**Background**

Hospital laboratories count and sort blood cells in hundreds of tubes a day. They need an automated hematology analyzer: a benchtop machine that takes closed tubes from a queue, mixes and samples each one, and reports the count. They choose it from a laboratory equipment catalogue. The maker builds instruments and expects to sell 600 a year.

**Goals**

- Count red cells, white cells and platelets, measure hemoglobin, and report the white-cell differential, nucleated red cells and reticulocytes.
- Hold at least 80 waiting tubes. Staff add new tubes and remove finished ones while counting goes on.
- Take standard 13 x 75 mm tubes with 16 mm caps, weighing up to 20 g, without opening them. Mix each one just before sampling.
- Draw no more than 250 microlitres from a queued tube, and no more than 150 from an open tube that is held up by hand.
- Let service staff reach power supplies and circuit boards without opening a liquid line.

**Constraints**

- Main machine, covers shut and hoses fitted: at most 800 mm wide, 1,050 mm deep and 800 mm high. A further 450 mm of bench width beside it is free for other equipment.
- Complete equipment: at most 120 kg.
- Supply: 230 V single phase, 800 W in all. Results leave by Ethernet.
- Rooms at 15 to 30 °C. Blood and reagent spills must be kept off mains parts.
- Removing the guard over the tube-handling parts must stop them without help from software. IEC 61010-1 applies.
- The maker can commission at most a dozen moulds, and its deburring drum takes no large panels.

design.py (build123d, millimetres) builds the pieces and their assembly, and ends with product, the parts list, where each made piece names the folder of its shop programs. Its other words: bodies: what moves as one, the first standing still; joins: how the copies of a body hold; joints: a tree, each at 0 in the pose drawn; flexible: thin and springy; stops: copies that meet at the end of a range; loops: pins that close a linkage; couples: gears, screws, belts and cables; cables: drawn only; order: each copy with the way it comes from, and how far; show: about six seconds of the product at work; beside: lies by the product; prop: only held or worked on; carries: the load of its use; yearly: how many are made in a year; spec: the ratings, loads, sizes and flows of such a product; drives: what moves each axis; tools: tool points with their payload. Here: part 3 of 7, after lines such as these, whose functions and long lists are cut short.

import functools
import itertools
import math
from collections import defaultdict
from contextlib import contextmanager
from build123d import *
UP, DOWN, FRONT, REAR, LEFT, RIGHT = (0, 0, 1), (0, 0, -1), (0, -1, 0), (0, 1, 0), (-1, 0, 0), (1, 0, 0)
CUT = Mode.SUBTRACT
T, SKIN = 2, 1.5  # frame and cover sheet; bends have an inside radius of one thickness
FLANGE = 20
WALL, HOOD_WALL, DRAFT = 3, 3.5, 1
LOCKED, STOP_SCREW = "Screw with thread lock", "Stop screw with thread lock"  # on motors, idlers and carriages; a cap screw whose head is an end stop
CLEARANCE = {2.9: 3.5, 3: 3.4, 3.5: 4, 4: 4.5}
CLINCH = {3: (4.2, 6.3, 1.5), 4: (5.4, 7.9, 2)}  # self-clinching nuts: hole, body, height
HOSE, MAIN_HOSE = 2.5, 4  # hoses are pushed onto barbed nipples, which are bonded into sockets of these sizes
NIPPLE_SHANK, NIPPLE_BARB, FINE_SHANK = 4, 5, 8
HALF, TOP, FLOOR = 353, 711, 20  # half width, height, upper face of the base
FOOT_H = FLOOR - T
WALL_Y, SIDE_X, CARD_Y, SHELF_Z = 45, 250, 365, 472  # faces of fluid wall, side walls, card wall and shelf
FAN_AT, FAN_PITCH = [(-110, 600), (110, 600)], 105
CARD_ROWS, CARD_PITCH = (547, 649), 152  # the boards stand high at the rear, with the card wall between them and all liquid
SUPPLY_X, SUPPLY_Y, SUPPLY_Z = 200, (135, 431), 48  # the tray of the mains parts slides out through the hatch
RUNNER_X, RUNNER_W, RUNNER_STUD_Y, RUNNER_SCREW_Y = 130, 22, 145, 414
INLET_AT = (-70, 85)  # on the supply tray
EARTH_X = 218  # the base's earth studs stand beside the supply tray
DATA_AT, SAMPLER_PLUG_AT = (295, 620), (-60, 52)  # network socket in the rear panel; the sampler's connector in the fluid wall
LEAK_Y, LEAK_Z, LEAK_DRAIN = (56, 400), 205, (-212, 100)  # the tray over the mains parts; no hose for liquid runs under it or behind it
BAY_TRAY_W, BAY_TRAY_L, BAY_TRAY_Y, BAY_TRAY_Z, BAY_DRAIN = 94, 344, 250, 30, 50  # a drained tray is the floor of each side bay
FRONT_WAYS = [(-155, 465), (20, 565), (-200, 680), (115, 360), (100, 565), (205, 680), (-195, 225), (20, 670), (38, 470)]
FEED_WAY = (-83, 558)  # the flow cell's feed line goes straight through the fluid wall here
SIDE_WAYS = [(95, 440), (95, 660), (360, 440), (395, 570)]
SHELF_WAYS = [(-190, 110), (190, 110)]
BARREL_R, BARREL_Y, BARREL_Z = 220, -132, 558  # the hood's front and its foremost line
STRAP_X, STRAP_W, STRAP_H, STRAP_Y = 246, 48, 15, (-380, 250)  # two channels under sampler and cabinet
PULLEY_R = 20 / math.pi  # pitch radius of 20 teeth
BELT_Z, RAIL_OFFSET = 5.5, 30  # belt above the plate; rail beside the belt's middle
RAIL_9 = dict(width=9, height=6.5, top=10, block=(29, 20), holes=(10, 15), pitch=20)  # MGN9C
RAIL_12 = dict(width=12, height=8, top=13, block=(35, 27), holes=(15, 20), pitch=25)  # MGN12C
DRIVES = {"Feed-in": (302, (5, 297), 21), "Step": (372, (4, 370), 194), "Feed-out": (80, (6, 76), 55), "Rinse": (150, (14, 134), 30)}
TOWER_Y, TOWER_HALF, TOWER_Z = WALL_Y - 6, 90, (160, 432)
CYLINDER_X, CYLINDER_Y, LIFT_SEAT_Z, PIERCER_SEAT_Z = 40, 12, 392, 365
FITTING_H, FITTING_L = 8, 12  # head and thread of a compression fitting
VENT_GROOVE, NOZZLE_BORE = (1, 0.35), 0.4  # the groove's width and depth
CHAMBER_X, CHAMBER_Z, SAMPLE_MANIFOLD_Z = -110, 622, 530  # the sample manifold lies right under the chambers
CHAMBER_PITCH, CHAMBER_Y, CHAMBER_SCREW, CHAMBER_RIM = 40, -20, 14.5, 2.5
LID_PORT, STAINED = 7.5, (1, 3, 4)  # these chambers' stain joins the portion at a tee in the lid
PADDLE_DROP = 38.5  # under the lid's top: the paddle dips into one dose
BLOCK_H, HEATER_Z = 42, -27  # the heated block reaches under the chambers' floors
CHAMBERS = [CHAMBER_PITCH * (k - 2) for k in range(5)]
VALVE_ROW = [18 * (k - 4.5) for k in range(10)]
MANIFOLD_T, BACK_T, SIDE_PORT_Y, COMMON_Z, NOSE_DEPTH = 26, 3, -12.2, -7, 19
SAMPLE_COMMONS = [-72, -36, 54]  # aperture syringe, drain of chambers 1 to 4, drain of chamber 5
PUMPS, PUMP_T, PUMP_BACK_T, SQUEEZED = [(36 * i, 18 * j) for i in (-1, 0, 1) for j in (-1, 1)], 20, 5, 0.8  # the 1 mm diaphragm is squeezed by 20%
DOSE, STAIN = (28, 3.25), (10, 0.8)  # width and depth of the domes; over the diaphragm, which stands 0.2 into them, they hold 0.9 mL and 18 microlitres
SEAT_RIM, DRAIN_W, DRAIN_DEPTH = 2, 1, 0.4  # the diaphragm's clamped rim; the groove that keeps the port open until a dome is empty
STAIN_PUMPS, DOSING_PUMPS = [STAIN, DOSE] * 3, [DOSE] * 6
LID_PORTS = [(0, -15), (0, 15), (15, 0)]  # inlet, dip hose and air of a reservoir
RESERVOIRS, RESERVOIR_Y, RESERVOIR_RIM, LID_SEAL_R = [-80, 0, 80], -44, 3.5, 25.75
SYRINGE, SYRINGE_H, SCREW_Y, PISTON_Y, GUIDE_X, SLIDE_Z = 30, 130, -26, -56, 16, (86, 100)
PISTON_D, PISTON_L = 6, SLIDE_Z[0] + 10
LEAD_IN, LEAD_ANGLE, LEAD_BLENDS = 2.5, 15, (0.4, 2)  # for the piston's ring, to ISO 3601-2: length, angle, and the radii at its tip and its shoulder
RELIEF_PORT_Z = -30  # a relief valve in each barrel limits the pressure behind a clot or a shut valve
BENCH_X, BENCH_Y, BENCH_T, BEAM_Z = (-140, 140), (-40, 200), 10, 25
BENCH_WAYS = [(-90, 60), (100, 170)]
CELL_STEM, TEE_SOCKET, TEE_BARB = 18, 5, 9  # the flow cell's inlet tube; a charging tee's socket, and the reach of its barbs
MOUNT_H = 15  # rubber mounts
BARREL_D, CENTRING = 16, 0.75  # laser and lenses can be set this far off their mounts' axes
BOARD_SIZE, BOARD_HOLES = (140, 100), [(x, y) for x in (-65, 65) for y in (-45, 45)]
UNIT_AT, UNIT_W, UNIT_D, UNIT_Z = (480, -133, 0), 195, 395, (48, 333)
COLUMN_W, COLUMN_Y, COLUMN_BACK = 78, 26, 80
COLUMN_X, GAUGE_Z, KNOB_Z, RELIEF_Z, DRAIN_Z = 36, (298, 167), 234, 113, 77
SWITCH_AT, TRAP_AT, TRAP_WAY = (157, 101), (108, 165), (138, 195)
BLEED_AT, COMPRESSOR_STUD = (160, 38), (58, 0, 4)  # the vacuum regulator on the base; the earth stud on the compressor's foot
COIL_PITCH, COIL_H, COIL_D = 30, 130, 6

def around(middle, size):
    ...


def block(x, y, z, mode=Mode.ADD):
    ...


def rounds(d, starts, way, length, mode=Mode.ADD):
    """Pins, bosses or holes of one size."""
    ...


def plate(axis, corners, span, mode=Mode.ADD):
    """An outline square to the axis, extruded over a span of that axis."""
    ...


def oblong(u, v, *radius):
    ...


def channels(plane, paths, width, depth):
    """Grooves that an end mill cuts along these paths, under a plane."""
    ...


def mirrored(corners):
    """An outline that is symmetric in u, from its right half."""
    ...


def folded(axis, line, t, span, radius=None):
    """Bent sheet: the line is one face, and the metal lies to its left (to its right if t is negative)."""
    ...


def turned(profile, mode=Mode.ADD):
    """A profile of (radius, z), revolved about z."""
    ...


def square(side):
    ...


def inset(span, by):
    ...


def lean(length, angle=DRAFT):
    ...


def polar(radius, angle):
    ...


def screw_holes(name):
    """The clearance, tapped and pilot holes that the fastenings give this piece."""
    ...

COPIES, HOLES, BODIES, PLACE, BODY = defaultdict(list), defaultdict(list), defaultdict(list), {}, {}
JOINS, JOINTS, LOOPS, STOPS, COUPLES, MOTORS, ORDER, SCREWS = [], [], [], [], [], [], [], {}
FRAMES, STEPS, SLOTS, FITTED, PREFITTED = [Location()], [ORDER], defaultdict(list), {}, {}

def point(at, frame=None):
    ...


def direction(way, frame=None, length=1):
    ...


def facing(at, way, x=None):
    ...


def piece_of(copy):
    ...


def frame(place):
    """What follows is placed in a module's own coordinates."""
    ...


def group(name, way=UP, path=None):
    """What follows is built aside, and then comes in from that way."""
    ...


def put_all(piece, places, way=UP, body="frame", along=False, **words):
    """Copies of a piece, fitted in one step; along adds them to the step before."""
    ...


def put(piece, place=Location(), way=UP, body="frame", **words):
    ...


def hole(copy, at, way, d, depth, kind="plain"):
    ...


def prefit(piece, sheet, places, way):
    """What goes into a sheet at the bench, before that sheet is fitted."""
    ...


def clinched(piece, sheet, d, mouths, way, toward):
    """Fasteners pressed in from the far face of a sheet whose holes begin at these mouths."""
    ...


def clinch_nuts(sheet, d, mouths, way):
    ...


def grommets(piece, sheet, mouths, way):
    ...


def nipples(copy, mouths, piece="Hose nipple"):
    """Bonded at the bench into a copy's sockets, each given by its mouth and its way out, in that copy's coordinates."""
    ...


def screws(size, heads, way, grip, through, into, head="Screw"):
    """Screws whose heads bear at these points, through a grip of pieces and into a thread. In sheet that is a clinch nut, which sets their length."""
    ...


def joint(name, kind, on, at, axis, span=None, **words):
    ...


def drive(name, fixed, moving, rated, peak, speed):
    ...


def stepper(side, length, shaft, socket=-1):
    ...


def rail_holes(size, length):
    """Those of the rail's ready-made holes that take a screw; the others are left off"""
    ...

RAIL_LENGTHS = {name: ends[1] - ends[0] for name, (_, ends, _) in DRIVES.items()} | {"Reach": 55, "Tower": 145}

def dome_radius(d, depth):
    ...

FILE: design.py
def drain_grooves(pockets):
    """Path and floor of the groove across each dome's crown."""
    return [([(x - 0.3 * d, y), (x + 0.3 * d, y)], SQUEEZED + depth + DRAIN_DEPTH) for (x, y), (d, depth) in zip(PUMPS, pockets)]


def pump_plate(pockets):
    """Vacuum holds each diaphragm flat while its dome fills; air lays it into the dome and delivers the dose. The plate closes on its back, which sets the squeeze."""
    plate("Z", oblong((-62, 62), (-44, 44), 4), (0, PUMP_T))
    for (x, y), (d, depth) in zip(PUMPS, pockets):
        rounds(d + 2 * SEAT_RIM, [(x, y, 0)], UP, SQUEEZED, CUT)
        radius = dome_radius(d, depth)
        with BuildSketch(Plane.XZ, mode=Mode.PRIVATE) as dome:
            with BuildLine():
                RadiusArc((0, depth), (d / 2, 0), radius)
                Polyline((d / 2, 0), (0, 0), (0, depth))
            make_face()
        revolve(Pos(x, y, SQUEEZED) * dome.sketch, Axis((x, y, 0), UP), mode=CUT)
        rounds(HOSE, [(x, y, 0)], UP, PUMP_T, CUT)
    for path, floor in drain_grooves(pockets):
        channels(Plane.XY.offset(floor), [path], DRAIN_W, floor)


def make_dosing_plate():
    with BuildPart() as part:
        pump_plate(DOSING_PUMPS)
        screw_holes("Dosing plate")
    return part.part


def make_stain_plate():
    with BuildPart() as part:
        pump_plate(STAIN_PUMPS)
        screw_holes("Stain plate")
    return part.part


def make_pump_back():
    with BuildPart() as part:
        plate("Z", oblong((-62, 62), (-44, 44), 4), (0, PUMP_BACK_T))
        rounds(HOSE, [(x, y, 0) for x, y in PUMPS], UP, PUMP_BACK_T, CUT)
        screw_holes("Pump back")
    return part.part


def make_pump_head():
    with BuildPart() as part:
        turned([(0, -12), (3, -12), (3, 0), (6, 0), (6, 14), (1.5, 14), (1.5, 18), (0, 18)])
        rounds(4, [(-10, 0, 7)], RIGHT, 20)
    return part.part


def make_diaphragm():
    with BuildPart() as part:
        rounds(DOSE[0] + 2 * SEAT_RIM - 0.5, [(0, 0, 0)], UP, 1)
    return part.part


def make_stain_diaphragm():
    with BuildPart() as part:
        rounds(STAIN[0] + 2 * SEAT_RIM - 0.5, [(0, 0, 0)], UP, 1)
    return part.part


def make_pump_washer():
    with BuildPart() as part:
        turned([(2.15, 0), (6, 0), (6, 1), (2.15, 1)])
    return part.part


def make_reservoir_shelf():
    with BuildPart() as part:
        folded("X", [(2 * RESERVOIR_Y + 4, 0), (0, 0), (0, -30)], -T, (-120, 120))
        rounds(53, [(x, RESERVOIR_Y, 0) for x in RESERVOIRS], DOWN, T, CUT)  # clear of the blend under each flange
        screw_holes("Reservoir shelf")
    return part.part


@functools.cache
def reservoir_skin():
    with BuildPart() as skin:
        turned([(0, -90), (25 - lean(90), -90, 6), (25, 0, 1.25), (36, 0), (36, RESERVOIR_RIM), (0, RESERVOIR_RIM)])
    return skin.part


def make_reservoir():
    with BuildPart() as part:
        add(reservoir_skin())
        turned([(0, -87.5), (22.5 - lean(88), -87.5, 3.5), (22.5, RESERVOIR_RIM), (0, RESERVOIR_RIM)], CUT)
        turned(oblong(around(LID_SEAL_R, 2.1), (RESERVOIR_RIM - 1.15, RESERVOIR_RIM + 1), 0.4), CUT)  # groove to ISO 3601-2
        screw_holes("Reservoir")
    return part.part


def make_reservoir_lid():
    with BuildPart() as part:
        rounds(72, [(0, 0, 0)], UP, 4)
        rounds(8.2, [(0, 0, 0)], UP, 4, CUT)
        for d, (x, y) in zip((MAIN_HOSE, MAIN_HOSE, HOSE), LID_PORTS):
            rounds(d, [(x, y, 0)], UP, 4, CUT)
        screw_holes("Reservoir lid")
    return part.part


def make_lid_seal():
    with BuildPart() as part:
        Torus(LID_SEAL_R, 0.75)
    return part.part


def make_check_valve():
    with BuildPart() as part:
        turned([(1, -4), (1.95, -4), (1.95, 0), (5, 0), (5, 14), (2.5, 14), (2.5, 20), (1, 20)])
    return part.part


def liquid_pump():
    block((-14, 14), (-2, 0), (-26, 26))
    rounds(27, [(0, -2, 0)], FRONT, 40)
    block((-15, 15), (-66, -42), (-15, 15))
    rounds(5, [(-21, -55, 0)], RIGHT, 42)


def make_waste_pump():
    with BuildPart() as part:
        liquid_pump()
        screw_holes("Waste pump")
    return part.part


def make_sheath_pump():
    with BuildPart() as part:
        liquid_pump()
        screw_holes("Sheath pump")
    return part.part


def make_hose_tee():
    with BuildPart() as part:
        block((-6, 18), (-2, 0), (-6, 6))
        block((-4, 4), (-14, -2), (-8, 8))
        rounds(5, [(0, -14, 0)], FRONT, 6)
        screw_holes("Hose tee")
    return part.part


def make_float_switch():
    with BuildPart() as part:
        turned([(0, 12), (2, 12), (2, 9), (4, 9), (4, 0), (7, 0), (7, -3), (3, -3), (3, -30), (10, -30), (10, -48), (3, -48), (3, -54), (0, -54)])
    return part.part


def make_air_regulator():
    with BuildPart() as part:
        block((-26, 26), (-2, 0), (-15, 15))
        block((-15, 15), (-32, -2), (-15, 15))
        rounds(26, [(0, -32, 0)], FRONT, 34)
        screw_holes("Air regulator")
    return part.part


def make_syringe_frame():
    with BuildPart() as part:
        folded("X", [(-72, 0), (0, 0), (0, SYRINGE_H), (-72, SYRINGE_H)], T, (-25, 25))
        rounds(6.1, [(x, PISTON_Y, SYRINGE_H) for x in (-GUIDE_X, GUIDE_X)], DOWN, T, CUT)
        rounds(7, [(0, PISTON_Y, 0)] + [(x, SCREW_Y + y, 0) for x in (-15.5, 15.5) for y in (-15.5, 14)], UP, T, CUT)
        screw_holes("Syringe frame")
    return part.part


SYRINGE_MOTOR = "lead screw stepper motor NEMA 17 x 34, Tr8 x 2, 80 long, 0.26 N m, 1 A"


def make_syringe_motor():
    with BuildPart() as part:
        stepper(42.3, 34, 8, 1)
        screw_holes("Syringe motor")
    return part.part


def make_lead_screw():
    with BuildPart() as part:
        turned([(0, -7.9), (4, -7.9), (4, 79.2), (3.2, 80), (0, 80)])
    return part.part


def make_lead_nut():
    with BuildPart() as part:
        turned([(4.05, -10), (5.1, -10), (5.1, 0), (11, 0), (11, 3.5), (4.05, 3.5)])
        screw_holes("Lead nut")
    return part.part


def make_syringe_slide():
    with BuildPart() as part:
        plate("Z", mirrored([(11, SCREW_Y + 13, 3), (11, PISTON_Y + 8, 4), (23, PISTON_Y + 8, 3), (23, PISTON_Y - 8, 3)]), SLIDE_Z)
        rounds(10.4, [(0, SCREW_Y, SLIDE_Z[0])], UP, 14, CUT)
        rounds(6.1, [(x, PISTON_Y, SLIDE_Z[0]) for x in (-GUIDE_X, GUIDE_X)], UP, 14, CUT)
        screw_holes("Syringe slide")
    return part.part


def make_piston():
    """Its lead-in takes up the ring's 0.25 of squeeze, and stays 6.5 behind the ring in use. The ring goes in with silicone grease."""
    with BuildPart() as part:
        r, (tip, shoulder) = PISTON_D / 2, LEAD_BLENDS
        turned([(0, -PISTON_L), (r - lean(LEAD_IN, LEAD_ANGLE), -PISTON_L, tip), (r, LEAD_IN - PISTON_L, shoulder), (r, 0), (0, 0)])
        screw_holes("Piston")
    return part.part


def make_syringe_barrel():
    with BuildPart() as part:
        turned([(HOSE / 2, -60), (3, -60), (3, -52), (11.5, -52), (12, -51.5), (12, 0), (4.25, 0), (4.25, -2), (3.25, -2), (3.25, -42), (HOSE / 2, -42 - lean(2, 31))])
        rounds(HOSE, [(12, 0, -8)], LEFT, 12, CUT)  # diluent flushes the barrel from here
        rounds(MAIN_HOSE, [(-12, 0, RELIEF_PORT_Z)], RIGHT, 12, CUT)
        screw_holes("Syringe barrel")
    return part.part


def make_piston_seal():
    with BuildPart() as part:
        Torus(3.75, 0.75)
    return part.part


CELL_H, SHEATH_Z = 34, -17


def make_aperture_chamber():
    """Two of them are screwed together round the aperture, with their faces at z = 0."""
    with BuildPart() as part:
        plate("Z", oblong((-16, 16), (-13, 13), 2), (-CELL_H, 0))
        rounds(8.1, [(0, 0, 0)], DOWN, 0.5, CUT)
        rounds(6.1, [(0, 0, 0)], DOWN, 1.65, CUT)
        rounds(2, [(0, 0, 0)], DOWN, 8, CUT)
        turned([(0, -CELL_H), (2.5, -CELL_H), (2.5, -7), (0, -7 + lean(2.5, 31))], CUT)
        rounds(2.05, [(0, -13, -12)], REAR, 13, CUT)
        rounds(HOSE, [(16, 0, SHEATH_Z)], LEFT, 16, CUT)
        screw_holes("Aperture chamber")
    return part.part


def make_aperture():
    with BuildPart() as part:
        turned([(0.2, -0.5), (4, -0.5), (4, 0.5), (0.2, 0.5)])
    return part.part


def make_aperture_seal():
    with BuildPart() as part:
        Torus(2.25, 0.75)
    return part.part


def make_electrode():
    with BuildPart() as part:
        rounds(2, [(0, 0, 0)], UP, 15)
    return part.part


def make_detector_shield():
    with BuildPart() as part:
        folded("Z", mirrored([(42, 0), (28, 0), (28, -40)]), 1, (-68, 68))
        folded("X", [(-16, 70), (-40, 70), (-40, -70), (-16, -70)], -1, (-25, 25))
        screw_holes("Detector shield")
    return part.part


CELL_INLETS = [(0, -20, 40), (-18, -10, 40), (18, -10, 36)]


def make_hemoglobin_cell():
    """It holds 2.8 mL; portion, reagent and blank come in over the level of two doses."""
    with BuildPart() as part:
        plate("Z", oblong((-18, 18), (-20, 0), 2), (0, 44))
        rounds(10, [(0, -10, 44)], DOWN, 36, CUT)
        rounds(HOSE, [(0, -10, 0)], UP, 10, CUT)
        for x, y, z in CELL_INLETS:
            rounds(HOSE, [(x, y, z)], (-x, -10 - y, 0), math.hypot(x, y + 10) - 3, CUT)
        for side in (-1, 1):
            rounds(5.1, [(side * 18, -10, 16)], (-side, 0, 0), 10, CUT)
        screw_holes("Hemoglobin cell")
    return part.part


def make_hemoglobin_lamp():
    with BuildPart() as part:
        rounds(5, [(0, 0, 0)], UP, 14)
    return part.part


def make_hemoglobin_receiver():
    with BuildPart() as part:
        rounds(5, [(0, 0, 0)], UP, 14)
    return part.part


# ---------------------------------------------------------------- optical detector, about its flow cell
LID_H = 86


def make_optical_base():
    with BuildPart() as part:
        plate("Z", oblong(BENCH_X, BENCH_Y, 3), (-BENCH_T, 0))
        rounds(10, [(0, 0, 0)], DOWN, BENCH_T, CUT)
        rounds(18, [(*at, 0) for at in BENCH_WAYS], DOWN, BENCH_T, CUT)
        screw_holes("Optical base")
    return part.part


def make_optic_mount():
    with BuildPart() as part:
        plate("Z", mirrored([(15, -BEAM_Z), (15, 14, 4)]), (-5, 5))
        rounds(16.1, [(0, 0, -5)], UP, 10, CUT)
        screw_holes("Optic mount")
    return part.part


ADJUSTER_SEAT, ADJUSTER_ROWS = 16, (-3.5, 3.5)


def make_centring_mount():
    """A spring plunger presses the barrel up against two pairs of set screws, which shift and tilt it from above, with the sample running."""
    with BuildPart() as part:
        corner = ADJUSTER_SEAT * math.sqrt(2)
        plate("Z", mirrored([(17, -BEAM_Z), (17, corner - 17), (corner - 16, 16)]), (-7, 7))
        rounds(BARREL_D + 2 * CENTRING, [(0, 0, -7)], UP, 14, CUT)
        screw_holes("Centring mount")
    return part.part


def make_spring_plunger():
    with BuildPart() as part:
        turned([(0, -14), (2, -14), (2, -1), (0.9, -1), (0.9, 0, 0.6), (0, 0)])
    return part.part


def make_optical_lid():
    """Screwed down, under the screwed top cover. The light-tight tape over its four corner slits is left off"""
    with BuildPart() as part:
        (left, right), (front, back), low = inset(BENCH_X, -SKIN), inset(BENCH_Y, -SKIN), -BENCH_T
        folded("Y", [(right, low), (right, LID_H), (left, LID_H), (left, low)], SKIN, inset(BENCH_Y, 2))
        folded("X", [(back, low), (back, LID_H), (front, LID_H), (front, low)], SKIN, inset(BENCH_X, 2))
        screw_holes("Optical lid")
    return part.part


def optic(length, aperture, depth):
    turned([(0, depth - length / 2), (aperture / 2, depth - length / 2), (aperture / 2, -length / 2), (8, -length / 2), (8, length / 2), (aperture / 2, length / 2), (aperture / 2, length / 2 - depth), (0, length / 2 - depth)])


def make_laser():
    with BuildPart() as part:
        optic(40, 4, 3)
    return part.part


def make_lens():
    with BuildPart() as part:
        optic(24, 12, 4)
    return part.part


def make_photodiode():
    with BuildPart() as part:
        optic(20, 6, 2)
    return part.part


def make_dichroic_mirror():
    with BuildPart() as part:
        optic(8, 14, 3.5)
    return part.part


def make_filter():
    with BuildPart() as part:
        optic(8, 13, 3)
    return part.part


def make_pinhole():
    with BuildPart() as part:
        turned([(0.5, -4), (7.6, -4), (8, -3.6), (8, 3.6), (7.6, 4), (5, 4), (5, -2), (0.5, -2)])
    return part.part


def make_photomultiplier():
    with BuildPart() as part:
        turned([(0, 0), (23, 0), (23, 3), (14, 3), (14, 72, 12), (0, 72)])
        rounds(10, [(0, -12, BEAM_Z)], FRONT, 4)
        screw_holes("Photomultiplier")
    return part.part


def make_flow_cell():
    """The cuvette's windows stand square to the laser and to the side lens."""
    with BuildPart() as part:
        turned([(NOZZLE_BORE / 2, -CELL_STEM), (1, -CELL_STEM), (1, -8), (2, -8), (2, 0), (17, 0), (17, 3), (8, 3), (8, 14), (3, 19), (NOZZLE_BORE / 2, 19)])
        block((-2, 2), (-2, 2), (19, 40))
        rounds(1, [(0, 0, 19)], UP, 21, CUT)
        rounds(4, [(*polar(6, -45), 9)], (1, -1, 0), 8)  # sheath inlet
        screw_holes("Flow cell")
    return part.part


def make_beam_stop():
    """Its bar keeps the direct beam out of the forward lens."""
    with BuildPart() as part:
        rounds(16, [(0, 0, 0)], UP, 0.5)
        rounds(12, [(0, 0, 0)], UP, 0.5, CUT)
        block((-7, 7), (-0.75, 0.75), (0, 0.5))
    return part.part


def make_rubber_mount():
    with BuildPart() as part:
        turned([(0, -6), (2, -6), (2, 0), (10, 0), (10, MOUNT_H), (0, MOUNT_H)])
        screw_holes("Rubber mount")
    return part.part


# ---------------------------------------------------------------- pneumatic unit, inside
UNIT_FLOOR, UNIT_ROOF = UNIT_Z[0] + T, UNIT_Z[1] - SKIN
UNIT_PORTS = [(30, 100)]


def make_unit_base():
    with BuildPart() as part:
        rim = UNIT_FLOOR + FLANGE
        plate("Z", [(7, COLUMN_Y + 2), (COLUMN_W + 3, COLUMN_Y + 2), (COLUMN_W + 3, 2), (UNIT_W - 7, 2), (UNIT_W - 7, UNIT_D - 2), (7, UNIT_D - 2)], (UNIT_Z[0], UNIT_FLOOR))
        folded("Y", [(SKIN, rim), (SKIN, UNIT_Z[0]), (UNIT_W - SKIN, UNIT_Z[0]), (UNIT_W - SKIN, rim)], T, (COLUMN_BACK + 2, UNIT_D - 26))
        for k in range(16):  # the cooling air comes in here
            plate("Z", oblong(around(UNIT_W / 2, 80), around(90 + 10 * k, 5), 2), (UNIT_Z[0], UNIT_FLOOR), CUT)
        screw_holes("Unit base")
    return part.part


def make_unit_cover():
    with BuildPart() as part:
        low, high = UNIT_Z
        folded("Y", [(120, high), (UNIT_W, high), (UNIT_W, low)], -SKIN, (0, UNIT_D))
        plate("Z", [(0, COLUMN_Y), (COLUMN_W, COLUMN_Y), (COLUMN_W, 0), (130, 0), (130, UNIT_D), (0, UNIT_D)], (UNIT_ROOF, high))
        screw_holes("Unit cover")
    return part.part


def make_unit_side_panel():
    with BuildPart() as part:
        plate("X", oblong((COLUMN_BACK, UNIT_D), (UNIT_Z[0], UNIT_ROOF - 4)), (0, SKIN))  # apart from the cover, which is too deep to fold as one
        folded("Y", [(0, UNIT_ROOF - 30), (0, UNIT_ROOF), (FLANGE, UNIT_ROOF)], -SKIN, (COLUMN_BACK + 4, UNIT_D - 24))
        screw_holes("Unit side panel")
    return part.part


def make_unit_front_panel():
    with BuildPart() as part:
        folded("Z", [(COLUMN_W, COLUMN_Y + 12), (COLUMN_W, 0), (UNIT_W - SKIN - 0.3, 0)], SKIN, (UNIT_FLOOR + 4, UNIT_ROOF - 4))
        folded("X", [(FLANGE, UNIT_ROOF), (0, UNIT_ROOF), (0, UNIT_FLOOR), (FLANGE, UNIT_FLOOR)], SKIN, (COLUMN_W + 4, UNIT_W - 7))
        rounds(10.2, [(SWITCH_AT[0], 0, SWITCH_AT[1])], REAR, SKIN, CUT)
        screw_holes("Unit front panel")
    return part.part


def make_gauge_panel():
    with BuildPart() as part:
        folded("Z", [(0, COLUMN_BACK - 0.5), (0, COLUMN_Y), (COLUMN_W - 0.5, COLUMN_Y)], SKIN, (UNIT_FLOOR + 4, UNIT_ROOF - 0.5))
        folded("X", [(COLUMN_Y, UNIT_FLOOR + 10), (COLUMN_Y, UNIT_FLOOR), (COLUMN_Y + FLANGE, UNIT_FLOOR)], SKIN, (7, COLUMN_W - 4))
        for d, heights in ((12, GAUGE_Z), (31, [KNOB_Z]), (10.2, [RELIEF_Z, DRAIN_Z])):
            rounds(d, [(COLUMN_X, COLUMN_Y, z) for z in heights], REAR, SKIN, CUT)
        screw_holes("Gauge panel")
    return part.part


def make_unit_rear_panel():
    with BuildPart() as part:
        span = (UNIT_D - SKIN, UNIT_D)
        folded("X", [(UNIT_D - FLANGE, UNIT_FLOOR), (UNIT_D, UNIT_FLOOR), (UNIT_D, UNIT_ROOF), (UNIT_D - FLANGE, UNIT_ROOF)], SKIN, (SKIN + 4, UNIT_W - SKIN - 4))
        folded("Z", [(SKIN, UNIT_D - FLANGE), (SKIN, UNIT_D), (UNIT_W - SKIN, UNIT_D), (UNIT_W - SKIN, UNIT_D - FLANGE)], -SKIN, (UNIT_FLOOR + 4, UNIT_ROOF - 4))
        for k in range(-5, 6):
            plate("Y", oblong(around(UNIT_W / 2, round(2 * math.sqrt(56 ** 2 - (10 * k) ** 2))), around(245 + 10 * k, 5), 2), span, CUT)
        plate("Y", oblong(around(140, 48), around(100, 28), 1), span, CUT)
        rounds(10.2, [(x, UNIT_D, z) for x, z in UNIT_PORTS], FRONT, SKIN, CUT)
        screw_holes("Unit rear panel")
    return part.part


def make_unit_foot():
    with BuildPart() as part:
        turned([(0, -UNIT_Z[0]), (15, -UNIT_Z[0], 2), (15, -30), (11, -24), (15, -18), (15, 0), (3, 0), (3, 8), (0, 8)])
    return part.part


def make_compressor():
    with BuildPart() as part:
        block((-65, 65), (-75, 75), (0, 4))
        block((-35, 35), (-60, 60), (4, 20))
        rounds(104, [(0, -105, 64)], REAR, 210)
        for y in (-75, 75):
            rounds(56, [(0, y, 100)], UP, 50)
            block((-36, 36), around(y, 60), (150, 170))
        rounds(4, [COMPRESSOR_STUD], UP, 7)
        screw_holes("Compressor")
    return part.part


def make_lead_clip():
    """It holds the side panel's bonding lead"""
    with BuildPart() as part:
        plate("Y", [(-6, 0), (25, 0), (25, 16, 3), (15, 16, 3), (15, 8), (-6, 8)], (-5, 5))
        rounds(4, [(20, -5, 11.5)], REAR, 10, CUT)
        screw_holes("Lead clip")
    return part.part


def make_vacuum_regulator():
    with BuildPart() as part:
        block((-28, 28), (-15, 15), (0, 2))
        block((-15, 15), (-15, 15), (2, 26))
        rounds(26, [(0, 0, 26)], UP, 14)
        rounds(5.5, [(x, 15, 17) for x in (-7, 7)], REAR, 9)
        screw_holes("Vacuum regulator")
    return part.part


def make_water_separator():
    with BuildPart() as part:
        block((-70, 70), (-15, 15), (0, 3))
        block((-55, 55), (-15, 15), (3, 30))
        rounds(28, [(0, 0, 30)], UP, 8)
        rounds(COIL_D, [(side * 1.5 * COIL_PITCH, 0, 30) for side in (-1, 1)], DOWN, 12, CUT)
        screw_holes("Water separator")
    return part.part


def make_cooling_coil():
    with BuildPart() as part:
        with BuildLine(Plane.XZ) as path:
            p, r = COIL_PITCH, COIL_PITCH / 2
            Line((0, 0), (0, COIL_H))
            for k, (level, other, bulge) in enumerate([(COIL_H, 45, r), (45, COIL_H, -r), (COIL_H, 0, r)]):
                ThreePointArc((k * p, level), (k * p + r, level + bulge), (k * p + p, level))
                Line((k * p + p, level), (k * p + p, other))
        with BuildSketch():
            Circle(COIL_D / 2)
            Circle(COIL_D / 2 - 1, mode=CUT)
        sweep(path=path.wire())
    return part.part


GAUGE = "panel gauge 50 mm with square flange, back entry G1/8"


def make_gauge_case():
    with BuildPart() as part:
        plate("Z", oblong((-31, 31), (-31, 31), 3), (0, 1.5))
        turned([(0, -14), (4.8, -14), (4.8, 0), (28, 0), (28, 24), (26.5, 24), (26.5, 20), (2, 20), (2, 23.5), (0, 23.5)])
        with Locations((0, 0, 23)):
            with PolarLocations(24.5, 9, -45, 270, endpoint=True):
                Box(5, 1.4, 0.8)
            with PolarLocations(7, 1, 225):
                Box(26, 1.6, 0.8)
        screw_holes("Gauge case")
    return part.part


def make_gauge_dial():
    with BuildPart() as part:
        turned([(2, 20), (26.5, 20), (26.5, 22.5), (2, 22.5)])
    return part.part


def make_main_regulator():
    with BuildPart() as part:
        plate("Z", oblong((-28, 28), (-19, 19), 12), (0, 2))
        turned([(0, -45), (15, -45), (15, 2), (12, 2), (12, 8), (20, 8), (19, 26, 3), (0, 26)])
        with Locations((0, 0, 17)):
            with PolarLocations(20.5, 12):
                Cylinder(2.2, 19, mode=CUT)
        screw_holes("Main regulator")
    return part.part


def make_relief_valve():
    with BuildPart() as part:
        turned([(0, -12), (5, -12), (5, 0), (10, 0), (10, 5), (6, 5), (6, 16), (0, 16)])
    return part.part


def make_drain_cap():
    with BuildPart() as part:
        turned([(0, -12), (5, -12), (5, 0), (16, 0), (16, 18, 6), (0, 18)])
    return part.part


def make_unit_switch():
    with BuildPart() as part:
        plate("Z", oblong((-14, 14), (-14, 14), 4), (0, 3))
        turned([(0, -14), (5, -14), (5, 0), (10, 0), (10, 9, 3), (0, 9)])
    return part.part


def make_vacuum_trap():
    with BuildPart() as part:
        block((0, 3), (-18, 18), (-10, 22))
        block((3, 24), (-10, 10), (-10, 4))
        with Locations((24, 0, 0)):
            add(Plane.XY * Cylinder(20, 70, align=(Align.CENTER, Align.CENTER, Align.MAX)))
        fillet(part.faces().sort_by(Axis.Z)[0].edges(), 12)
        rounds(9, [(24, 0, -56)], RIGHT, 46)
        screw_holes("Vacuum trap")
    return part.part


# ---------------------------------------------------------------- modules
def on_wall(side, along, z):
    """A module's frame on the fluid wall (0), the right wall (1) or the left wall (-1)."""
    return Pos(side * SIDE_X, along, z) * Rot(0, 0, 90 * side) if side else Pos(along, WALL_Y, z)


def in_barrel(x, angle, depth):
    """A point under the inside of the hood's barrel, at an angle above its foremost line."""
    forward, up = polar(BARREL_R - HOOD_WALL - depth, angle)
    return x, BARREL_Y + BARREL_R - forward, BARREL_Z + up


def feet(piece, base, places, z):
    put_all(piece, [Pos(x, y, z) for x, y in places], DOWN)
    for x, y in places:
        hole(base, (x, y, z), UP, 6.6, T)
    put_all("Foot nut", [Pos(x, y, z + T) for x, y in places], travel=12)

def bushed(piece, places, way, wall=SKIN):
    """Fittings that pass through a panel, with a nut on its other side."""
    names = put_all(piece, [facing(at, way, RIGHT) for at in places], way, travel=24)
    put_all("Panel nut", [facing(Vector(at) - Vector(way) * wall, -Vector(way), RIGHT) for at in places], -Vector(way), travel=20)
    return names


def guide(name, size, seat, start, at, body):
    """A rail along x from start, on the plane z = 0, and its carriage."""
    track = put(f"{name} rail", Pos(start, 0, 0), UP, BODY[seat])
    screws("M3x8" if size is RAIL_12 else "M3x6", [(start + x, 0, 3) for x in rail_holes(size, RAIL_LENGTHS[name])], DOWN, 3, [track], seat, "Cap screw")
    return put("Tower carriage" if size is RAIL_12 else "Small carriage", Pos(at, 0, 0), body=body, path=[direction(LEFT, None, at - start + 20), direction(UP, None, 600)])


def on_carriage(size, block_copy, load, grip, screw):
    with frame(FRAMES[-1].inverse() * PLACE[block_copy]):
        along, across = size["holes"]
        screws(screw, [(i * along, j * across, size["top"] + grip) for i, j in square(1)], DOWN, grip, [load], block_copy, LOCKED)


def motor(piece, shaft, seat, pitch, body, slotted=True):
    """A stepper under a plate whose upper face is z = 0; slots along x let it tension a belt."""
    for x, y, d in [(0, 0, 22.3)] + [(x, y, CLEARANCE[3]) for x, y in square(pitch)]:
        if slotted:
            SLOTS[piece_of(seat)].append((PLACE[seat].inverse() * FRAMES[-1] * Pos(x, y, 0), d, T))
        else:
            hole(seat, (x, y, 0), DOWN, d, T)
    case = put(piece, Pos(0, 0, -T), DOWN, BODY[seat], travel=60)
    rotor = put(shaft, Pos(0, 0, -T), body=body, along=True)
    screws("M3x6", [(x, y, 0) for x, y in square(pitch)], DOWN, T, [], case, LOCKED)
    joint(body, "hinge", BODY[seat], (0, 0, 0), UP)
    return case, rotor


def keyed_pulley(piece, z, hub, flat, body):
    wheel = put(piece, Pos(0, 0, z), UP, body, travel=22)
    screws(f"M3x{math.ceil(hub - flat)}", [(flat + math.ceil(hub - flat), 0, z + 12.2)], LEFT, 0, [], wheel, "Set screw")
    return wheel


def home_sensor(seat, place):
    with frame(place):
        sensor = put("Home sensor", body=BODY[seat], travel=12)
        screws("M3x8", [(0, 0, 4)], DOWN, 4, [sensor], seat)
    return sensor


def belt_drive(name, seat, side, load, load_place, span, force, speed, home):
    """Stepper, belt, idler, rail and carriage on a plate; x runs from the motor to the idler."""
    centres, ends, at = DRIVES[name]
    slide, rotor = name.lower(), name.lower() + " motor"
    case, shaft = motor("Feed motor", "Feed motor shaft", seat, 31, rotor)
    wheel = keyed_pulley("Pulley", BELT_Z - 4.2, 8, 2, rotor)
    sleeve = put("Idler sleeve", Pos(centres, 0, 0))
    idler = put("Idler", Pos(centres, 0, BELT_Z - 4.2), body=slide + " idler", along=True)
    screws("M3", [(centres, 0, 10.4)], DOWN, 10.4, [], seat, LOCKED)
    band = put(f"{name} belt", Pos(0, 0, BELT_Z), in_place="wound")  # belts are endless, and are laid over their slackened pulleys
    with frame(Pos(0, side * RAIL_OFFSET, 0)):
        runner = guide(name, RAIL_9, seat, ends[0], at, slide)
    home_sensor(seat, Pos(home, side * (RAIL_OFFSET + 16), 0) * Rot(0, 0, 180 * (home > centres / 2)) * Pos(-8, 0, 0))
    clamp = put("Belt clamp", Pos(at, side * PULLEY_R, 0) * Rot(0, 0, 90 - 90 * side), body=slide)
    pusher = put(load, FRAMES[-1].inverse() * load_place, body=slide)
    on_carriage(RAIL_9, runner, pusher, T, "M3x5")
    screws("M3x6", [(at + x, side * (PULLEY_R + 4.3), RAIL_9["top"] + T) for x in (-4.5, 4.5)], DOWN, T, [pusher], clamp, LOCKED)
    joint(slide, "slide", "frame", (at, side * RAIL_OFFSET, 5), RIGHT, span)
    joint(slide + " idler", "hinge", "frame", (centres, 0, 0), UP)
    # The clamp is no wheel: it grips the belt's straight run, so a turn of the motor moves the slide by 40 mm
    COUPLES.append({"follows": rotor, "drive": slide, "ratio": -side * math.degrees(1 / PULLEY_R), "between": [wheel, clamp], "belt": band})
    COUPLES.append({"follows": slide + " idler", "drive": rotor, "between": [idler, wheel], "belt": band})
    drive(slide, case, shaft, force, 2 * force, speed)


MANIFOLDS, VALVES, TAGS = {}, {}, defaultdict(list)


def manifold(name, piece, wall, valves):
    """Cavities beyond the last valve are plugged."""
    with group(name + " manifold", FRONT):
        MANIFOLDS[name] = bar = put(piece)
        back = put("Manifold back", way=REAR)
        JOINS.append([back, bar, "glue"])
        ports, commons, size = ("Hose nipple", [0], "Large hose nipple") if piece == "Manifold" else ("Fine nipple", SAMPLE_COMMONS, "Hose nipple")
        nipples(bar, [((x, SIDE_PORT_Y, 11), UP) for x in VALVE_ROW[:len(valves)]], ports)
        nipples(bar, [((x, -MANIFOLD_T, COMMON_Z), FRONT) for x in commons], size)
        fitted = [put(valve, facing((x, -MANIFOLD_T, 0), FRONT, RIGHT), FRONT, travel=24, along=x > VALVE_ROW[0]) for x, valve in zip(VALVE_ROW, valves + ["Blanking plug"] * 2)]
    VALVES[name] = fitted[:len(valves)]
    for x in VALVE_ROW:
        hole(bar, (x, -MANIFOLD_T, 0), REAR, 6, 13, "tapped")
    screws("M4", [(x, -MANIFOLD_T, 0) for x in (-97, 97)], REAR, MANIFOLD_T, [bar, back], wall)


def pump_block(piece, pockets, wall):
    top = PUMP_BACK_T + PUMP_T
    seats = [(x, y) for x in (-54, 54) for y in (-36, 36)] + [(x, 0) for x in (-18, 18)]
    with frame(facing((0, 0, 0), FRONT, RIGHT)):
        back = put("Pump back")
        nipples(back, [((x, y, 0), DOWN) for x, y in PUMPS])
        for skin, size in (("Diaphragm", DOSE), ("Stain diaphragm", STAIN)):
            if size in pockets:
                put_all(skin, [Pos(*at, PUMP_BACK_T + (SQUEEZED - 1) / 2) for at, pocket in zip(PUMPS, pockets) if pocket == size])
        body = put(piece, Pos(0, 0, PUMP_BACK_T))
        put_all("Pump washer", [Pos(x, y, top) for x, y in seats], travel=8)
        screws("M4", [(x, y, top + 1) for x, y in seats], DOWN, top + 1, [back, body], wall)
        put_all("Pump head", [Pos(x, y, top) for x, y in PUMPS], travel=16)
        for x, y in PUMPS:
            hole(body, (x, y, top), DOWN, 6, 12.5, "tapped")
            hole(wall, (x, y, 0), DOWN, 8, T)


def reservoir_row(wall):
    with group(f"reservoirs {len(COPIES['Reservoir shelf']) + 1}", FRONT):
        shelf = put("Reservoir shelf")
        for x in RESERVOIRS:
            with frame(Pos(x, RESERVOIR_Y, 0)):
                cup = put("Reservoir")
                put("Lid seal", Pos(0, 0, RESERVOIR_RIM - 0.575), travel=10)
                top = RESERVOIR_RIM + 4
                with group(f"lid of {cup}", UP):
                    lid = put("Reservoir lid", Pos(0, 0, RESERVOIR_RIM))
                    put("Float switch", Pos(0, 0, RESERVOIR_RIM), DOWN)
                    put("Nut M8", Pos(0, 0, top))
                    inlet = "Large hose nipple" if COPIES["Check valve"] else "Check valve"  # the sheath reservoir is under pressure
                    for piece, port in zip((inlet, "Dip tube", "Hose nipple"), LID_PORTS):
                        JOINS.append([put(piece, Pos(*port, top), travel=100), lid, "glue"])
                screws("M3", [(*polar(31.5, angle), top) for angle in (30, 150, 270)], DOWN, top, [lid, cup], shelf)
    screws("M4", [(x, -T, -20) for x in (-113, -40, 113)], REAR, T, [shelf], wall)


def syringe(name, wall):
    rotor = name + " motor"
    with group(name, FRONT):
        body = put("Syringe frame")
        home_sensor(body, facing((7.5, -T, 108), FRONT, DOWN))  # 4 mm from the slide's back
        hole(wall, (7.5, 0, 108), REAR, 8, T)
        with group(name + " slide", FRONT):
            slide = put("Syringe slide", body=name)
            lead_nut = put("Lead nut", Pos(0, SCREW_Y, SLIDE_Z[1]), body=name)
            screws("M3x12", [(0, SCREW_Y + y, SLIDE_Z[1] + 3.5) for y in (-8, 8)], DOWN, 3.5, [lead_nut], slide)
        for x in (-GUIDE_X, GUIDE_X):
            stop = put("Stop collar", Pos(x, PISTON_Y, SLIDE_Z[0] - SYRINGE), FRONT)  # the piston never meets the barrel's floor
            bar = put("Guide rod", Pos(x, PISTON_Y, T))
            screws("M4x5", [(x, PISTON_Y - 8, SLIDE_Z[0] - SYRINGE - 4)], REAR, 0, [], stop, "Set screw")
            screws("M3x8", [(x, PISTON_Y, 0)], UP, T, [body], bar)
        with frame(Pos(0, SCREW_Y, SYRINGE_H - T) * Rot(180, 0, 0)):
            case, screw = motor("Syringe motor", "Lead screw", body, 31, rotor, False)
            STEPS[-1][-2]["travel"] = 90
        piston = put("Piston", Pos(0, PISTON_Y, SLIDE_Z[0]), DOWN, name)
        hole(body, (0, PISTON_Y, SYRINGE_H), DOWN, 7, T)
        screws("M3x20", [(0, PISTON_Y, SLIDE_Z[1])], DOWN, 14, [slide], piston)
        with group(name + " barrel", DOWN):  # the ring lies in its recess, and the piston's lead-in opens it
            barrel = put("Syringe barrel", Pos(0, PISTON_Y, 0))
            nipples(barrel, [((12, 0, -8), RIGHT), ((0, 0, -60), DOWN)])
            JOINS.append([put("Syringe relief valve", facing((-12, PISTON_Y, RELIEF_PORT_Z), LEFT), LEFT, travel=10), barrel, "glue"])
            put("Piston seal", Pos(0, PISTON_Y, -1), travel=6)
        screws("M3x8", [(0, PISTON_Y + y, T) for y in (-8.3, 8.3)], DOWN, T, [body], barrel)
    screws("M4", [(0, -T, z) for z in (16, 38)], REAR, T, [body], wall)
    joint(name, "slide", "frame", (0, PISTON_Y, SLIDE_Z[0]), DOWN, (0, SYRINGE))
    COUPLES.append({"follows": rotor, "drive": name, "ratio": -180, "between": [screw, lead_nut], "unit": True})
    drive(name, case, screw, 60, 150, 10)


def aperture_detector(wall):
    """Nozzle and front chamber below the aperture, recovery tube and back chamber above it."""
    cells = {}
    with group(f"aperture cell {len(COPIES['Aperture']) + 1}", FRONT):
        for half in (Pos(0, -13, 0), Pos(0, -13, 0) * Rot(0, 180, 0)):
            with frame(half):
                with group(f"aperture chamber {len(COPIES['Aperture chamber']) + 1}", DOWN):
                    cell = put("Aperture chamber")
                    with frame(facing((0, 0, -CELL_H), DOWN)):
                        nozzle = fitted_tube("Nozzle", facing((0, 0, 15), DOWN), cell)
                        if not cells:
                            charging_tee(nozzle, facing((0, 0, 15), DOWN, RIGHT))
                    JOINS.append([put("Electrode", facing((0, -2, -12), FRONT), FRONT), cell, "glue"])
                    nipples(cell, [((16, 0, SHEATH_Z), RIGHT)])
                    put("Aperture seal", Pos(0, 0, -1.075), travel=6)
                if not cells:
                    put("Aperture", travel=6)
            cells[cell] = half
        for (cell, half), other in zip(cells.items(), reversed(cells)):
            with frame(half):
                screws("M4x40", [(12 * s, 8.5 * s, -CELL_H) for s in (-1, 1)], UP, CELL_H, [cell], other, "Cap screw")
    for cell, half in cells.items():
        with frame(half):
            screws("M3", [(x, -13, 7 - CELL_H) for x in (-7, 7)], REAR, 26, [cell], wall)
    shield = put("Detector shield", way=FRONT)
    screws("M3", [(x, -1, 0) for x in (-36, 36)], REAR, 1, [shield], wall)


def board(piece, wall):
    posts = clinched("Board standoff", wall, CLINCH[3][0], [(x, y, 0) for x, y in BOARD_HOLES], DOWN, UP)
    card = put(piece, Pos(0, 0, 8))
    for (x, y), post in zip(BOARD_HOLES, posts):
        screws("M3x6", [(x, y, 9.6)], DOWN, 1.6, [card], post)


def fan(piece, panel, at):
    with frame(facing(at, FRONT, RIGHT)):
        blower = put(piece)
        screws("M4x12", [(x, y, -SKIN) for x, y in square(FAN_PITCH)], UP, SKIN, [panel], blower)


def mains_inlet(panel, x, y, z):
    inlet = put("Mains inlet", facing((x, y, z), REAR, RIGHT), REAR)
    screws("M3", [(x + u, y + 2.5, z) for u in (-29.5, 29.5)], FRONT, 2.5, [inlet], panel)


def earth(sheet, at, out, along=RIGHT):
    """A stud of its own on a spot that is masked from the paint, with a tag and a nut that its toothed washer locks."""
    clinched("Earth stud", sheet, 4, [at], -Vector(out), out)
    TAGS[piece_of(sheet)] += prefit("Earth tag", sheet, [facing(at, out, along)], out)
    prefit("Earth nut", sheet, [facing(Vector(at) + Vector(out) * 0.8, out, along)], out)


def fitted_tube(piece, place, seat):
    """A fine tube in its compression fitting, screwed down into the face z = 0."""
    with group(f"{piece} {len(COPIES[piece]) + 1} in its fitting", UP):
        fitting = put("Tube fitting", body=BODY[seat])
        tube = put(piece, place, body=BODY[seat])
        JOINS.append([tube, fitting, "crimp"])
        if piece == "Needle":
            JOINS.append([put("Needle point", place * Rot(180, 0, 0), DOWN, BODY[seat], travel=10), tube, "weld"])
    hole(seat, (0, 0, 0), DOWN, 6, FITTING_L + 1, "tapped")
    return tube


def charging_tee(tube, place):
    JOINS.append([put("Charging tee", place, direction(DOWN, place), travel=12), tube, "crimp"])  # held by a ferrule


def mixer_bearing(z, housing, shaft):
    JOINS.append([put("Bearing outer ring", Pos(0, 0, z), UP, BODY[housing]), housing, "press"])
    JOINS.append([put("Bearing inner ring", Pos(0, 0, z), body=BODY[shaft], along=True), shaft, "press"])


def air_cylinder(name, piece, rod, tower, x, z):
    with frame(Pos(x, 0, z)):
        bracket = put("Cylinder bracket", way=FRONT)
        screws("M4x8", [(u, TOWER_Y - 3, 22) for u in (-10, 10)], REAR, 3, [bracket], tower)
        place = facing((0, CYLINDER_Y, 0), DOWN, RIGHT if x > 0 else LEFT)
        case = put(piece, place)
        moving = put(rod, place, body=name, along=True)
        put("Cylinder nut", facing((0, CYLINDER_Y, -3), DOWN, RIGHT), DOWN, travel=40)
    return case, moving


# ---------------------------------------------------------------- the product, in its order of assembly
def build_frame():
    """Every screw between the walls is driven from outside, and the middle stays open to the rear."""
    base = put("Base")
    feet("Foot", base, [(x, y) for x in (-290, 290) for y in (110, 390)], FOOT_H)
    for side, places in ((-1, (400, 370, 340, 310)), (1, (400, 370, 340))):
        for y in places:
            earth(base, (side * EARTH_X, y, FLOOR), UP, FRONT)
    runners = [put("Tray runner", Pos(x, 0, 0)) for x in (-RUNNER_X, RUNNER_X)]
    for runner in runners:
        with frame(PLACE[runner]):
            clinched("Tray stud", runner, CLINCH[4][0], [(0, RUNNER_STUD_Y, SUPPLY_Z - T)], DOWN, UP)
            screws("M4", [(RUNNER_W / 2 + 12, y, FLOOR + T) for y in (160, 400)], DOWN, T, [runner], base)
    front = put("Fluid wall")
    grommets("Large grommet", front, [(x, WALL_Y, z) for x, z in FRONT_WAYS], FRONT)
    grommets("Middle grommet", front, [(FEED_WAY[0], WALL_Y, FEED_WAY[1])], FRONT)
    screws("M4", [(x, WALL_Y + 13, FLOOR - T) for x in (-210, 0, 210)], UP, T, [base], front)
    x, z = SAMPLER_PLUG_AT
    screws("M3", [(x + u, WALL_Y - 2, z) for u in (-26, 26)], REAR, 2, [put("Sampler connector", facing((x, WALL_Y, z), FRONT, RIGHT), FRONT)], front)
    walls = {}
    for side, name in ((-1, "Left wall"), (1, "Right wall")):
        walls[side] = put(name, path=[(0, 2.5, 0), (side * 22, 0, 0), (0, 0, 900)])
        grommets("Large grommet", walls[side], [(side * SIDE_X, y, z) for y, z in SIDE_WAYS], (side, 0, 0))
        screws("M4", [(side * (SIDE_X - 13), y, FLOOR - T) for y in (STRAP_Y[1] + 10, 390)], UP, T, [base], walls[side])
        screws("M4", [(side * (SIDE_X - 13), WALL_Y, z) for z in (80, 380, 670)], REAR, T, [front], walls[side])
        if side < 0:
            tray = put("Leak tray", path=[(30, 0, 0), (0, 15, 0), (0, 0, 900)])
            shelf, card = (put(piece, path=[(30, 0, 0), (0, 0, 900)]) for piece in ("Shelf", "Card wall"))
            nipples(tray, [((*LEAK_DRAIN, LEAK_Z + SKIN - NIPPLE_SHANK), DOWN)], "Large hose nipple")
            hole(base, (*LEAK_DRAIN, FLOOR), DOWN, 4.5, T)
        screws("M3", [(side * SIDE_X, y, LEAK_Z + 13) for y in (100, 360)], (-side, 0, 0), T, [walls[side]], tray)
        screws("M4", [(side * SIDE_X, CARD_Y - 13, z) for z in (520, 690)], (-side, 0, 0), T, [walls[side]], card)
        screws("M4", [(side * SIDE_X, y, SHELF_Z - 13) for y in (135, 320)], (-side, 0, 0), T, [walls[side]], shelf)
    for side, wall in walls.items():
        with frame(Pos(side * SIDE_X, BAY_TRAY_Y, BAY_TRAY_Z) * Rot(0, 0, 90 - 90 * side)):
            pan = put("Bay tray", path=[(0, 0, 20), (side * 300, 0, 0)])
            nipples(pan, [((BAY_DRAIN, 0, SKIN - NIPPLE_SHANK), DOWN)], "Large hose nipple")
            hole(base, (BAY_DRAIN, 0, FLOOR - BAY_TRAY_Z), DOWN, 4.5, T)
            screws("M3", [(SKIN, y, 21) for y in (-125, 0, 125)], LEFT, SKIN, [pan], wall)
    grommets("Large grommet", shelf, [(x, y, SHELF_Z) for x, y in SHELF_WAYS], UP)
    for piece, column, row in (("Motor board", -1, 0), ("Motor board", 0, 1), ("Controller", 0, 0), ("Valve board", 1, 1), ("Valve board", -1, 1), ("Analog board", 1, 0)):
        with frame(facing((CARD_PITCH * column, CARD_Y, CARD_ROWS[row]), REAR, RIGHT if piece == "Controller" else LEFT)):
            board(piece, card)
    with frame(facing((SIDE_X - T, 412, CARD_ROWS[1]), LEFT, UP)):
        screws("M3", [(u, 0, 2) for u in (-29.5, 29.5)], DOWN, 2, [put("Guard relay", travel=40)], walls[1])
        STEPS[-1][-1]["travel"] = 40
    return base, front, walls, shelf, runners


def build_supply(runners):
    """The mains parts are built and wired on their tray, with the supplies' terminals toward the hatch."""
    with group("supply tray", REAR):
        tray = put("Supply tray")
        for x in (-140, -175):
            earth(tray, (x, 370, SUPPLY_Z), UP, FRONT)
        for piece, x, y, turn, half_x, half_y, grip in (("Transformer", -125, 220, 0, 56, 45, 2), ("Drive supply", 130, 275, 90, 113.5, 45, 1.5), ("Logic supply", 12, 300, 90, 86, 36, 1.5)):
            with frame(Pos(x, y, SUPPLY_Z) * Rot(0, 0, turn)):
                screws("M4", [(i * 2 * half_x, j * 2 * half_y, grip) for i, j in square(1)], DOWN, grip, [put(piece)], tray)
        mains_inlet(tray, INLET_AT[0], SUPPLY_Y[1], INLET_AT[1])
    for runner in runners:
        screws("M4", [point((0, RUNNER_SCREW_Y, SUPPLY_Z), PLACE[runner])], DOWN, T, [tray], runner)


def build_side_bays(walls):
    two_way, cylinders = ["Solenoid valve"], ["Open air valve", "Air valve"] * 2 + ["Air valve"] * 6  # needle and hand rise when the valves are off
    venting = ["Air valve"]  # a reagent reservoir breathes when it is not being filled
    for name, side, z, valves in (("waste", 1, 660, two_way * 8), ("sheath", 1, 600, two_way * 10), ("right air", 1, 540, two_way * 6 + venting * 3),
                                  ("cylinder", -1, 660, cylinders), ("left air", -1, 600, two_way * 8 + venting)):
        with frame(on_wall(side, 240, z)):
            manifold(name, "Manifold", walls[side], valves)
    for side, piece, pockets in ((1, "Stain plate", STAIN_PUMPS), (-1, "Dosing plate", DOSING_PUMPS)):
        with frame(on_wall(side, 200, 395)):
            pump_block(piece, pockets, walls[side])
    for z in (290, 150):
        with frame(on_wall(1, 240, z)):
            reservoir_row(walls[1])
    pump, foot = [(0, -20), (0, 20)], [(-16, 0), (16, 0)]
    for piece, side, along, z, heads in (("Waste pump", 1, 320, 370, pump), ("Sheath pump", 1, 280, 499, pump), ("Hose tee", 1, 385, 120, [(12, 0)]), ("Hose tee", -1, 335, 105, [(12, 0)]),
                                         ("Vent valve", 1, 385, 180, foot), ("Pressure switch", 1, 170, 485, foot), ("Vacuum switch", -1, 100, 600, foot),
                                         ("Dump valve", -1, 310, 500, [(-17, 0), (17, 0)]), ("Reagent heater", -1, 190, 500, [(-51, 0), (51, 0)])):
        with frame(on_wall(side, along, z)):
            screws("M3", [(u, -2, v) for u, v in heads], REAR, 2, [put(piece, way=FRONT)], walls[side])
    for name, along in (("optical syringe", 160), ("aperture syringe", 235)):
        with frame(on_wall(-1, along, 150)):
            syringe(name, walls[-1])
    for z in (170, 240, 310):
        with frame(on_wall(-1, 360, z)):
            regulator = put("Air regulator", way=FRONT)
            screws("M4", [(x, -2, 0) for x in (-21, 21)], REAR, 2, [regulator], walls[-1])


def build_optical_detector(shelf):
    corners = [(x, y) for x in inset(BENCH_X, 14) for y in inset(BENCH_Y, 14)]
    with frame(Pos(0, 150, SHELF_Z + MOUNT_H + BENCH_T)):
        mounts = put_all("Rubber mount", [Pos(x, y, -BENCH_T - MOUNT_H) for x, y in corners], travel=12)
        clinch_nuts(shelf, 4, [(x, y, -BENCH_T - MOUNT_H) for x, y in corners], DOWN)
        grommets("Middle grommet", shelf, [(x, y, -BENCH_T - MOUNT_H) for x, y in [(0, 0), *BENCH_WAYS]], UP)
        with group("optical bench", UP):
            bench = put("Optical base")
            train = [("Laser", 100, 0, 90), ("Lens", 45, 0, 90), ("Lens", -38, 0, 90), ("Pinhole", -85, 0, 90), ("Photodiode", -112, 0, 90),
                     ("Lens", 0, 38, 0), ("Dichroic mirror", 0, 76, 45), ("Filter", 0, 108, 0), ("Pinhole", 0, 130, 0)]
            for piece, x, y, turn in train:
                with frame(Pos(x, y, BEAM_Z) * Rot(0, 0, turn) * Rot(90, 0, 0)):
                    with group(f"optic at {x} {y}", REAR):
                        centred = piece in ("Laser", "Lens")
                        holder = put("Centring mount" if centred else "Optic mount")
                        element = put(piece)
                        if piece == "Lens" and x < 0:
                            JOINS.append([put("Beam stop", Pos(0, 0, 12)), element, "glue"])
                        if centred:
                            for angle in (45, 135):
                                screws("M3x8", [(*polar(ADJUSTER_SEAT, angle), z) for z in ADJUSTER_ROWS], (*polar(-1, angle), 0), 0, [], holder, "Set screw")
                            hole(holder, (0, -BEAM_Z, 0), REAR, 4, BEAM_Z - BARREL_D / 2, "tapped")
                            put("Spring plunger", facing((0, -BARREL_D / 2, 0), REAR), FRONT, travel=20)
                        else:
                            screws("M3x6", [(0, 14, 0)], FRONT, 0, [], holder, "Set screw")
                    screws("M4x16", [(u, -BEAM_Z - BENCH_T, 0) for u in (-9, 9)], REAR, BENCH_T, [bench], holder)
            for piece, place, reach in (("Flow cell", Location(), 13), ("Photomultiplier", Pos(0, 168, 0), 18.5), ("Photomultiplier", Pos(62, 76, 0) * Rot(0, 0, -90), 18.5)):
                with frame(place):
                    screws("M3x8", [(u, 0, 3) for u in (-reach, reach)], DOWN, 3, [put(piece)], bench)
            charging_tee("Flow cell-1", Pos(0, 0, -CELL_STEM) * Rot(0, 0, 90))
        for (x, y), mount in zip(corners, mounts):
            screws("M4x16", [(x, y, 0)], DOWN, BENCH_T, [bench], mount)
        lid = put("Optical lid")
        grommets("Grommet", lid, [(0, 0, LID_H)], UP)
        screws("M3x8", [(x, BENCH_Y[1] + SKIN, -BENCH_T / 2) for x in (-100, 0, 100)], FRONT, SKIN, [lid], bench)


def build_chambers(wall):
    with frame(on_wall(0, CHAMBER_X, CHAMBER_Z)):
        heated = put("Reaction block", way=FRONT)
        screws("M4", [(x * 1.5 * CHAMBER_PITCH, 2 * CHAMBER_Y, -15) for x in (-1, 1)], REAR, -2 * CHAMBER_Y, [heated], wall, "Cap screw")
        put_all("Heater", [facing((x * CHAMBER_PITCH / 2, 2 * CHAMBER_Y + 32, HEATER_Z), FRONT) for x in (-1, 1)], FRONT)
        screws("M3x12", [(x * CHAMBER_PITCH / 2, -32, -BLOCK_H) for x in (-1, 1)], UP, 0, [], heated, "Set screw")
        for k, x in enumerate(CHAMBERS):
            name = f"stirrer {k + 1}"
            with frame(Pos(x, CHAMBER_Y, 0)):
                cup = put("Reaction chamber")
                nipples(cup, [((0, 0, -46), DOWN)], "Fine nipple")
                top = CHAMBER_RIM + 4
                with group(name, UP):
                    lid = put("Chamber lid", Pos(0, 0, CHAMBER_RIM))
                    nipples(lid, [((-LID_PORT, 0, 4), UP)], "Tee nipple" if k + 1 in STAINED else "Fine nipple")
                    nipples(lid, [] if k + 1 in STAINED else [((LID_PORT, 0, 4), UP)])
                    case, shaft = put("Stirrer motor", Pos(0, 0, top)), put("Stirrer shaft", Pos(0, 0, top), body=name, along=True)
                    put("Stirrer nut", facing((0, 0, CHAMBER_RIM), DOWN), DOWN)
                    JOINS.append([put("Stirrer paddle", Pos(0, 0, top - PADDLE_DROP), DOWN, name), shaft, "press"])
                screws("M3x12", [(0, y, top) for y in (-CHAMBER_SCREW, CHAMBER_SCREW)], DOWN, top, [lid, cup], heated)
                joint(name, "hinge", "frame", (0, 0, 0), UP)
                drive(name, case, shaft, 0.001, 0.0015, 8400)
    with frame(on_wall(0, CHAMBER_X, SAMPLE_MANIFOLD_Z)):
        manifold("sample", "Sample manifold", wall, ["Sample valve"] * 9)
    for x in (102, 187):
        with frame(on_wall(0, x, 508)):
            aperture_detector(wall)
    with frame(on_wall(0, 60, 596)):
        cell = put("Hemoglobin cell", way=FRONT)
        nipples(cell, [(CELL_INLETS[0], FRONT)], "Fine nipple")
        nipples(cell, [((0, -10, 0), DOWN)] + [((x, y, z), (x, 0, 0)) for x, y, z in CELL_INLETS[1:]])
        screws("M3", [(x, -20, 28) for x in (-11, 11)], REAR, 20, [cell], wall)
        for piece, side in (("Hemoglobin lamp", -1), ("Hemoglobin receiver", 1)):
            JOINS.append([put(piece, facing((side * 8, -10, 16), (side, 0, 0)), (side, 0, 0), travel=14), cell, "glue"])
